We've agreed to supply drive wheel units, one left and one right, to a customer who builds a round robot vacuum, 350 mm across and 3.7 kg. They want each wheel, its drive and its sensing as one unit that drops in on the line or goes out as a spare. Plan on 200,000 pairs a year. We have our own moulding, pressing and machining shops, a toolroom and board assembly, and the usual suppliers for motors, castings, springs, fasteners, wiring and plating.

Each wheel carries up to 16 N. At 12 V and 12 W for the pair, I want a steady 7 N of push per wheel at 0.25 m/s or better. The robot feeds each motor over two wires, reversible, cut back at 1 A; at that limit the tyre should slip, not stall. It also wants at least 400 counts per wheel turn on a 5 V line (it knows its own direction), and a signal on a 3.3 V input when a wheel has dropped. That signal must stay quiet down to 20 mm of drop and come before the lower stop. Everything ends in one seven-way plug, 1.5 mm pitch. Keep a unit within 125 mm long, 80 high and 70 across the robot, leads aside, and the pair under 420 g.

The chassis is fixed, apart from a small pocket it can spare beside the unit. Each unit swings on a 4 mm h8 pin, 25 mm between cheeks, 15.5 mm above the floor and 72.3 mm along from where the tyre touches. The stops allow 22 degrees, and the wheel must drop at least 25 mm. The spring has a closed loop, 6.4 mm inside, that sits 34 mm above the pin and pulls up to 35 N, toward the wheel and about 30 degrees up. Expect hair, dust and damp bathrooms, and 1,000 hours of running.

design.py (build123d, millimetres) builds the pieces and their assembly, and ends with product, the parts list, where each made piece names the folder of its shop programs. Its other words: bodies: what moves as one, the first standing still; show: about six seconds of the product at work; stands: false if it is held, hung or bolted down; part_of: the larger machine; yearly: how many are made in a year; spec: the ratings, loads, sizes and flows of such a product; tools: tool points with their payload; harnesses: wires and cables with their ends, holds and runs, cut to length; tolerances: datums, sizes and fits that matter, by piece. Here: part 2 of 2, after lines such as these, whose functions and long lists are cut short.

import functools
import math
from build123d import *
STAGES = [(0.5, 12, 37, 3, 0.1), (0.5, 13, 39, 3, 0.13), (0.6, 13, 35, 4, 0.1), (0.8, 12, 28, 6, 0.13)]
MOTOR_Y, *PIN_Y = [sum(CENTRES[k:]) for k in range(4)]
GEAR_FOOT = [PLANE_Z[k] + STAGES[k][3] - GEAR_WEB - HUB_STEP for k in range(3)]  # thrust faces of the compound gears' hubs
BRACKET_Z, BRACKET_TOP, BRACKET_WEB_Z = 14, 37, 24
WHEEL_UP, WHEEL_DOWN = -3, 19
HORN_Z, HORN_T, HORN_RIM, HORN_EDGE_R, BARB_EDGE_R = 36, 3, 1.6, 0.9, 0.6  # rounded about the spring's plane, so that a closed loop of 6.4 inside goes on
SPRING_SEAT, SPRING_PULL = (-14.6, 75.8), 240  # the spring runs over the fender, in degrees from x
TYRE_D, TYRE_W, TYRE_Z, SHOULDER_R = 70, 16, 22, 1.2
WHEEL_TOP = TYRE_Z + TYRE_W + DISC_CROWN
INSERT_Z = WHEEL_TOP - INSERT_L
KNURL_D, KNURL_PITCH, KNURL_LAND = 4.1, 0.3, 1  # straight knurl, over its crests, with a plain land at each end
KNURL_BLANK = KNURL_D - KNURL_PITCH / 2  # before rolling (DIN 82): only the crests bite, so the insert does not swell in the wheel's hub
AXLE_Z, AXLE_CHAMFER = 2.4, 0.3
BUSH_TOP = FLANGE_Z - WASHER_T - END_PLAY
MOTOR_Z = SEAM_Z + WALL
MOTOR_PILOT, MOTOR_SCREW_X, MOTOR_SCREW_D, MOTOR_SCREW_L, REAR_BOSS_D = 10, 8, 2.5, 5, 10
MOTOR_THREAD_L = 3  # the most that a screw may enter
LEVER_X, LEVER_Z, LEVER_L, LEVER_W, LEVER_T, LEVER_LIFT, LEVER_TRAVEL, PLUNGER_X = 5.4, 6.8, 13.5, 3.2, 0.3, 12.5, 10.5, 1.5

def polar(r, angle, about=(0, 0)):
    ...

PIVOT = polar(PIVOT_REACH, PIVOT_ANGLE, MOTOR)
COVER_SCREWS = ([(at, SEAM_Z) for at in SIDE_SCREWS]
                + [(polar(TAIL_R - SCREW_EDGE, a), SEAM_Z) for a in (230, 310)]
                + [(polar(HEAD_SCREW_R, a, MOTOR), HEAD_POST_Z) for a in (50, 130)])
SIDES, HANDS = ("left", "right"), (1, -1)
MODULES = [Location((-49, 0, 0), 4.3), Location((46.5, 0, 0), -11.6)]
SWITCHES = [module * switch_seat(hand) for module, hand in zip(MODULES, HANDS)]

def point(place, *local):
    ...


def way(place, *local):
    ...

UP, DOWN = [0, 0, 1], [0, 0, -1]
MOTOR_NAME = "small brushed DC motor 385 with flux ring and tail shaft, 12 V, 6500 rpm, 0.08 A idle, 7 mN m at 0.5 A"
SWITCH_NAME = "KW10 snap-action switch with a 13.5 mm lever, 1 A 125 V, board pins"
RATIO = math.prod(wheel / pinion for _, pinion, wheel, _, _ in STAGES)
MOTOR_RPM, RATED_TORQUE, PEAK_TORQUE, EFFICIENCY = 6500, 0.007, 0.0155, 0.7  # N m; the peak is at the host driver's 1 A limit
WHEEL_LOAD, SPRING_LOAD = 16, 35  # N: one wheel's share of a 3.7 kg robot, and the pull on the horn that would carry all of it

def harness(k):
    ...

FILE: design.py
def module_entries(k):
    """Bodies, joins, joints, loads and assembly steps of one module."""
    side, hand, module, n = SIDES[k], HANDS[k], MODULES[k], k + 1
    housing, cover, arm = f"{side.title()} housing-1", f"{side.title()} cover-1", f"{side} arm"
    own = lambda *names: [f"{name}-{n}" for name in names]
    several = lambda name, count: [f"{name}-{k * count + i + 1}" for i in range(count)]
    put = lambda copies, direction, travel: {"put": copies, "from": direction, "travel": travel}
    outer_washer, inner_washer = several("Thrust washer", 2)
    cover_screws, motor_screws, locks = several("Cover screw", len(COVER_SCREWS)), several("Motor screw", 2), several("Spring washer", 2)
    pins = own("First pin", "Second pin", "Third pin")
    gears = own("Pinion", "First gear", "Second gear", "Third gear", "Output gear")
    shafts = [f"{side} {name}" for name in ("rotor", "first gear", "second gear", "third gear", "wheel")]
    down_x, down_y = polar(1, WHEEL_UP)  # toward the floor
    pull_x, pull_y = polar(1, SPRING_PULL)
    return {
        "bodies": {
            arm: [housing, cover, *cover_screws, *motor_screws, *locks, *pins, *own("Motor", "Motor cap", "Motor tags", "Encoder board", "Main bush", "Tail bush")],
            shafts[0]: own("Motor shaft", "Pinion", "Magnet disc"),
            **{shaft: [gear] for shaft, gear in zip(shafts[1:4], gears[1:4])},
            shafts[4]: [*own("Wheel", "Tyre", "Hub insert", "Axle", "Output gear", "Clip"), outer_washer, inner_washer],  # the washers float
            f"{side} switch lever": own("Switch lever")},
        "joins": [
            *[[copy, housing, "press"] for copy in pins + own("Main bush")],  # the pins grip by their knurls, the bushes in crush ribs
            [*own("Tail bush"), cover, "press"],
            [*own("Pinion", "Motor shaft"), "press"],
            [*own("Magnet disc", "Motor shaft"), "press"],
            [*own("Encoder board", "Motor tags"), "solder"],
            [*own("Switch board", "Switch pins"), "solder"],
            [*own("Wheel", "Hub insert"), "overmould"],
            [*own("Axle", "Hub insert"), "press"],
            [*own("Axle", "Output gear"), "press"]],
        "joints": [
            {"name": f"{side} suspension", "type": "hinge", "on": "host", "moves": arm, "at": point(module, hand * PIVOT[0], PIVOT[1], BRACKET_WEB_Z),
             "axis": [0, 0, hand], "range": [WHEEL_UP, WHEEL_DOWN], "hosted": True, "holds_by": "load"},  # pin, spring and both stops are the host's
            *[{"name": shaft, "type": "hinge", "on": arm, "moves": shaft, "at": point(module, 0, y, z), "axis": UP}
              for shaft, y, z in zip(shafts, (MOTOR_Y, *PIN_Y, 0), (MOTOR_Z, *GEAR_FOOT, BUSH_TOP))],
            {"name": f"{side} drop switch", "type": "hinge", "on": "host", "moves": f"{side} switch lever", "at": point(SWITCHES[k], LEVER_X, 0, LEVER_Z),
             "axis": way(SWITCHES[k], 0, -1, 0), "range": [0, LEVER_TRAVEL]}],
        "followers": [{"joint": f"{side} drop switch", "between": [*own("Switch lever"), housing], "toward": -1}],  # the arm's finger presses it and the switch's own spring returns it
        "couples": [{"follows": shafts[s], "drive": shafts[s + 1], "ratio": -STAGES[s][2] / STAGES[s][1], "between": gears[s:s + 2]} for s in (3, 2, 1, 0)],
        "drives": [{"joint": shafts[4], "by": own("Motor", "Motor shaft"), "rated": round(RATED_TORQUE * RATIO * EFFICIENCY, 3),
                    "peak": round(PEAK_TORQUE * RATIO * EFFICIENCY, 2), "speed": round(6 * MOTOR_RPM / RATIO), "brake": False}],
        "loads": [
            {"on": f"Tyre-{n}", "newtons": WHEEL_LOAD, "way": way(module, -hand * down_x, -down_y, 0),
             "at": point(module, hand * down_x * TYRE_D / 2, down_y * TYRE_D / 2, TYRE_Z + TYRE_W / 2)},
            {"on": housing, "newtons": SPRING_LOAD, "way": way(module, hand * pull_x, pull_y, 0), "at": point(module, hand * SPRING_SEAT[0], SPRING_SEAT[1], HORN_Z)},
            {"joint": shafts[4], "newton_metres": round(RATED_TORQUE * RATIO * EFFICIENCY, 3)}],
        "order": [
            {"group": f"{side} wheel", "steps": [  # the wheel is moulded round its insert and the tyre is stretched over the bead
                {"put": own("Hub insert")}, put(own("Wheel"), UP, 20), put(own("Tyre"), DOWN, 20), put(own("Axle"), DOWN, 25), put([outer_washer], DOWN, 35)]},
            {"group": f"{side} encoder", "steps": [{"put": own("Encoder board")}]},
            {"group": f"{side} motor", "steps": [
                {"put": own("Motor", "Motor cap", "Motor tags", "Motor shaft")},
                put(own("Pinion"), DOWN, 10), put([f"@{side} encoder"], UP, 15), put(own("Magnet disc"), UP, 10)]},
            {"group": f"{side} cover", "steps": [{"put": [cover]}, put(own("Tail bush"), UP, 15)]},
            {"group": f"{side} switch", "steps": [
                {"put": own("Switch board")}, put(own("Switch", "Switch pins", "Switch lever"), way(SWITCHES[k], *UP), 10)]},
            {"group": f"{side} module", "steps": [
                {"put": [housing]}, put(own("Main bush"), UP, 20), put(pins, DOWN, 20),
                put([f"@{side} wheel"], UP, 45), put([inner_washer], DOWN, 25), put([gears[4]], DOWN, 25),
                put(own("Clip"), way(module, 0, -1, 0), 25),
                *[put([gear], DOWN, 25) for gear in gears[3:0:-1]],
                put([f"@{side} motor"], UP, 45), put(locks, DOWN, 20), put(motor_screws, DOWN, 20), put([f"@{side} cover"], DOWN, 20), put(cover_screws, DOWN, 25)]},
            put([f"@{side} switch"], UP, 70), put([f"@{side} module"], UP, 70), put(own("Plug"), UP, 70)],  # the plug comes crimped on its harness
    }


ENTRIES = [module_entries(k) for k in range(2)]
ARM_GREY, ACETAL_WHITE, NYLON_CREAM = "#b9bdc4 plastic", "#f1eee4 plastic", "#eadfc4 plastic"

product = {
    "name": "Robot vacuum drive wheel modules, left and right",
    "yearly": 200000,
    "part_of": "robot vacuum",
    "stands": False,
    "pieces": {
        "Left housing": {"folder": "left_housing", "material": "ABS", "finish": ARM_GREY},
        "Right housing": {"folder": "right_housing", "material": "ABS", "finish": ARM_GREY},
        "Left cover": {"folder": "left_cover", "material": "ABS", "finish": ARM_GREY},
        "Right cover": {"folder": "right_cover", "material": "ABS", "finish": ARM_GREY},
        "Wheel": {"folder": "wheel", "material": "ABS", "finish": "#272c36 plastic"},
        "Tyre": {"folder": "tyre", "material": "TPE", "finish": "#1d2028 rubber"},
        "Hub insert": {"folder": "hub_insert", "material": "brass C360", "finish": "nickel"},
        "Axle": {"folder": "axle", "material": "stainless steel 304", "finish": "stainless steel"},
        "Pinion": {"folder": "pinion", "material": "brass C360", "finish": "brass"},
        # Acetal and unfilled nylon alternate, so that no mesh runs like on like or on glass fibre
        "First gear": {"folder": "first_gear", "material": "acetal (POM)", "finish": ACETAL_WHITE},
        "Second gear": {"folder": "second_gear", "material": "PA6", "finish": NYLON_CREAM},
        "Third gear": {"folder": "third_gear", "material": "acetal (POM)", "finish": ACETAL_WHITE},
        "Output gear": {"folder": "output_gear", "material": "PA6", "finish": NYLON_CREAM},
        "Encoder board": {"folder": "encoder_board", "material": "FR4", "finish": "#1f6b4a plastic"},
        "Switch board": {"folder": "switch_board", "material": "FR4", "finish": "#1f6b4a plastic"},
        "Motor": {"bought": MOTOR_NAME, "material": "steel", "finish": "zinc steel", "grams": 70,  # with the armature's mass
                  "threads": [{"male": False, "d": MOTOR_SCREW_D, "pitch": 0.45, "from": [x, 0, 0], "to": [x, 0, MOTOR_THREAD_L]} for x in (-MOTOR_SCREW_X, MOTOR_SCREW_X)]},
        "Motor cap": {"bought": MOTOR_NAME, "material": "pa66", "finish": "black plastic", "grams": 3},
        "Motor tags": {"bought": MOTOR_NAME, "material": "brass", "finish": "tin", "grams": 0.06},
        "Motor shaft": {"bought": MOTOR_NAME, "material": "steel", "finish": "steel", "grams": 1.9},
        "Magnet disc": {"bought": "encoder magnet disc 19 x 3 with hub, 8 poles, bonded ferrite, for a 2.3 shaft", "material": "bonded ferrite", "finish": "#383a44 plastic", "grams": 3.4},
        "First pin": {"bought": "hardened shaft pin 2 x 12, one end knurled 2.2 x 3", "material": "hardened steel, 60 HRC", "finish": "ground steel", "grams": 0.3},
        "Second pin": {"bought": "hardened shaft pin 2 x 16, one end knurled 2.2 x 3", "material": "hardened steel, 60 HRC", "finish": "ground steel", "grams": 0.39},
        "Third pin": {"bought": "hardened shaft pin 2.5 x 20, one end knurled 2.7 x 3", "material": "hardened steel, 60 HRC", "finish": "ground steel", "grams": 0.77},
        # The bushes are ordered with PAO oil, which does not craze ABS
        "Main bush": {"bought": "sintered bronze bush 4 x 8 x 4", "material": "sintered bronze SINT-A50, oil-soaked", "finish": "bronze, brass-coloured", "grams": 1.0},
        "Tail bush": {"bought": "sintered bronze bush 3 x 6 x 4", "material": "sintered bronze SINT-A50, oil-soaked", "finish": "bronze, brass-coloured", "grams": 0.56},
        "Thrust washer": {"bought": "NYLON M4"},
        "Clip": {"bought": "DIN6799 2.3"},
        "Cover screw": {"bought": "TAPPING 2.3x8"},
        "Spring washer": {"bought": "DIN137 M2.5"},
        "Motor screw": {"bought": "ISO7045 M2.5x5"},
        "Switch": {"bought": SWITCH_NAME, "material": "pbt", "finish": "black plastic", "grams": 0.45},
        "Switch lever": {"bought": SWITCH_NAME, "material": "stainless steel 301", "finish": "stainless steel", "grams": 0.1},
        "Switch pins": {"bought": SWITCH_NAME, "material": "brass", "finish": "silver-plated", "grams": 0.04},
        "Plug": {"bought": "JST ZH plug ZHR-7 with crimp contacts, 1 A", "material": "pa66", "finish": "white plastic", "grams": 0.25},
    },
    # Switches and plugs stand still, as they do once the host's slots and sockets hold them
    "bodies": {"host": [f"{name}-{n}" for name in ("Switch board", "Switch", "Switch pins", "Plug") for n in (1, 2)],
               **ENTRIES[0]["bodies"], **ENTRIES[1]["bodies"]},
    **{key: ENTRIES[0][key] + ENTRIES[1][key] for key in ("joins", "joints", "followers", "couples", "drives", "order")},
    "tools": [{"on": f"Tyre-{k + 1}", "at": point(module, 0, 0, TYRE_Z + TYRE_W / 2), "payload_kg": WHEEL_LOAD / 10} for k, module in enumerate(MODULES)],
    "harnesses": [harness(k) for k in range(2)],
    "tolerances": {"Axle": {"features": [{"at": [KNURL_BLANK / 2, 0, z - AXLE_Z], "size": "js10"}  # the knurl's lands stay as headed, and clear the insert
                                         for z in (INSERT_Z + KNURL_LAND / 2, WHEEL_TOP - KNURL_LAND / 2)]}},
    "show": [
        {"move": {"left wheel": 360, "right wheel": -360, "left suspension": WHEEL_UP, "right suspension": WHEEL_UP}, "seconds": 1.2, "steady": True},
        {"move": {"left wheel": 540, "right wheel": -540, "left suspension": WHEEL_DOWN}, "seconds": 1},
        {"move": {"left wheel": 720, "right wheel": -720, "left suspension": WHEEL_UP, "right suspension": WHEEL_DOWN}, "seconds": 1.3},
        {"move": {"left wheel": 900, "right wheel": -900, "left suspension": 0, "right suspension": 0}, "seconds": 1},
        {"move": {"left wheel": 1260, "right wheel": -540}, "seconds": 1.5, "steady": True}],
    "spec": {"grams": 370,
             "volts": 12, "watts": 12, "loads": ENTRIES[0]["loads"] + ENTRIES[1]["loads"]},
}
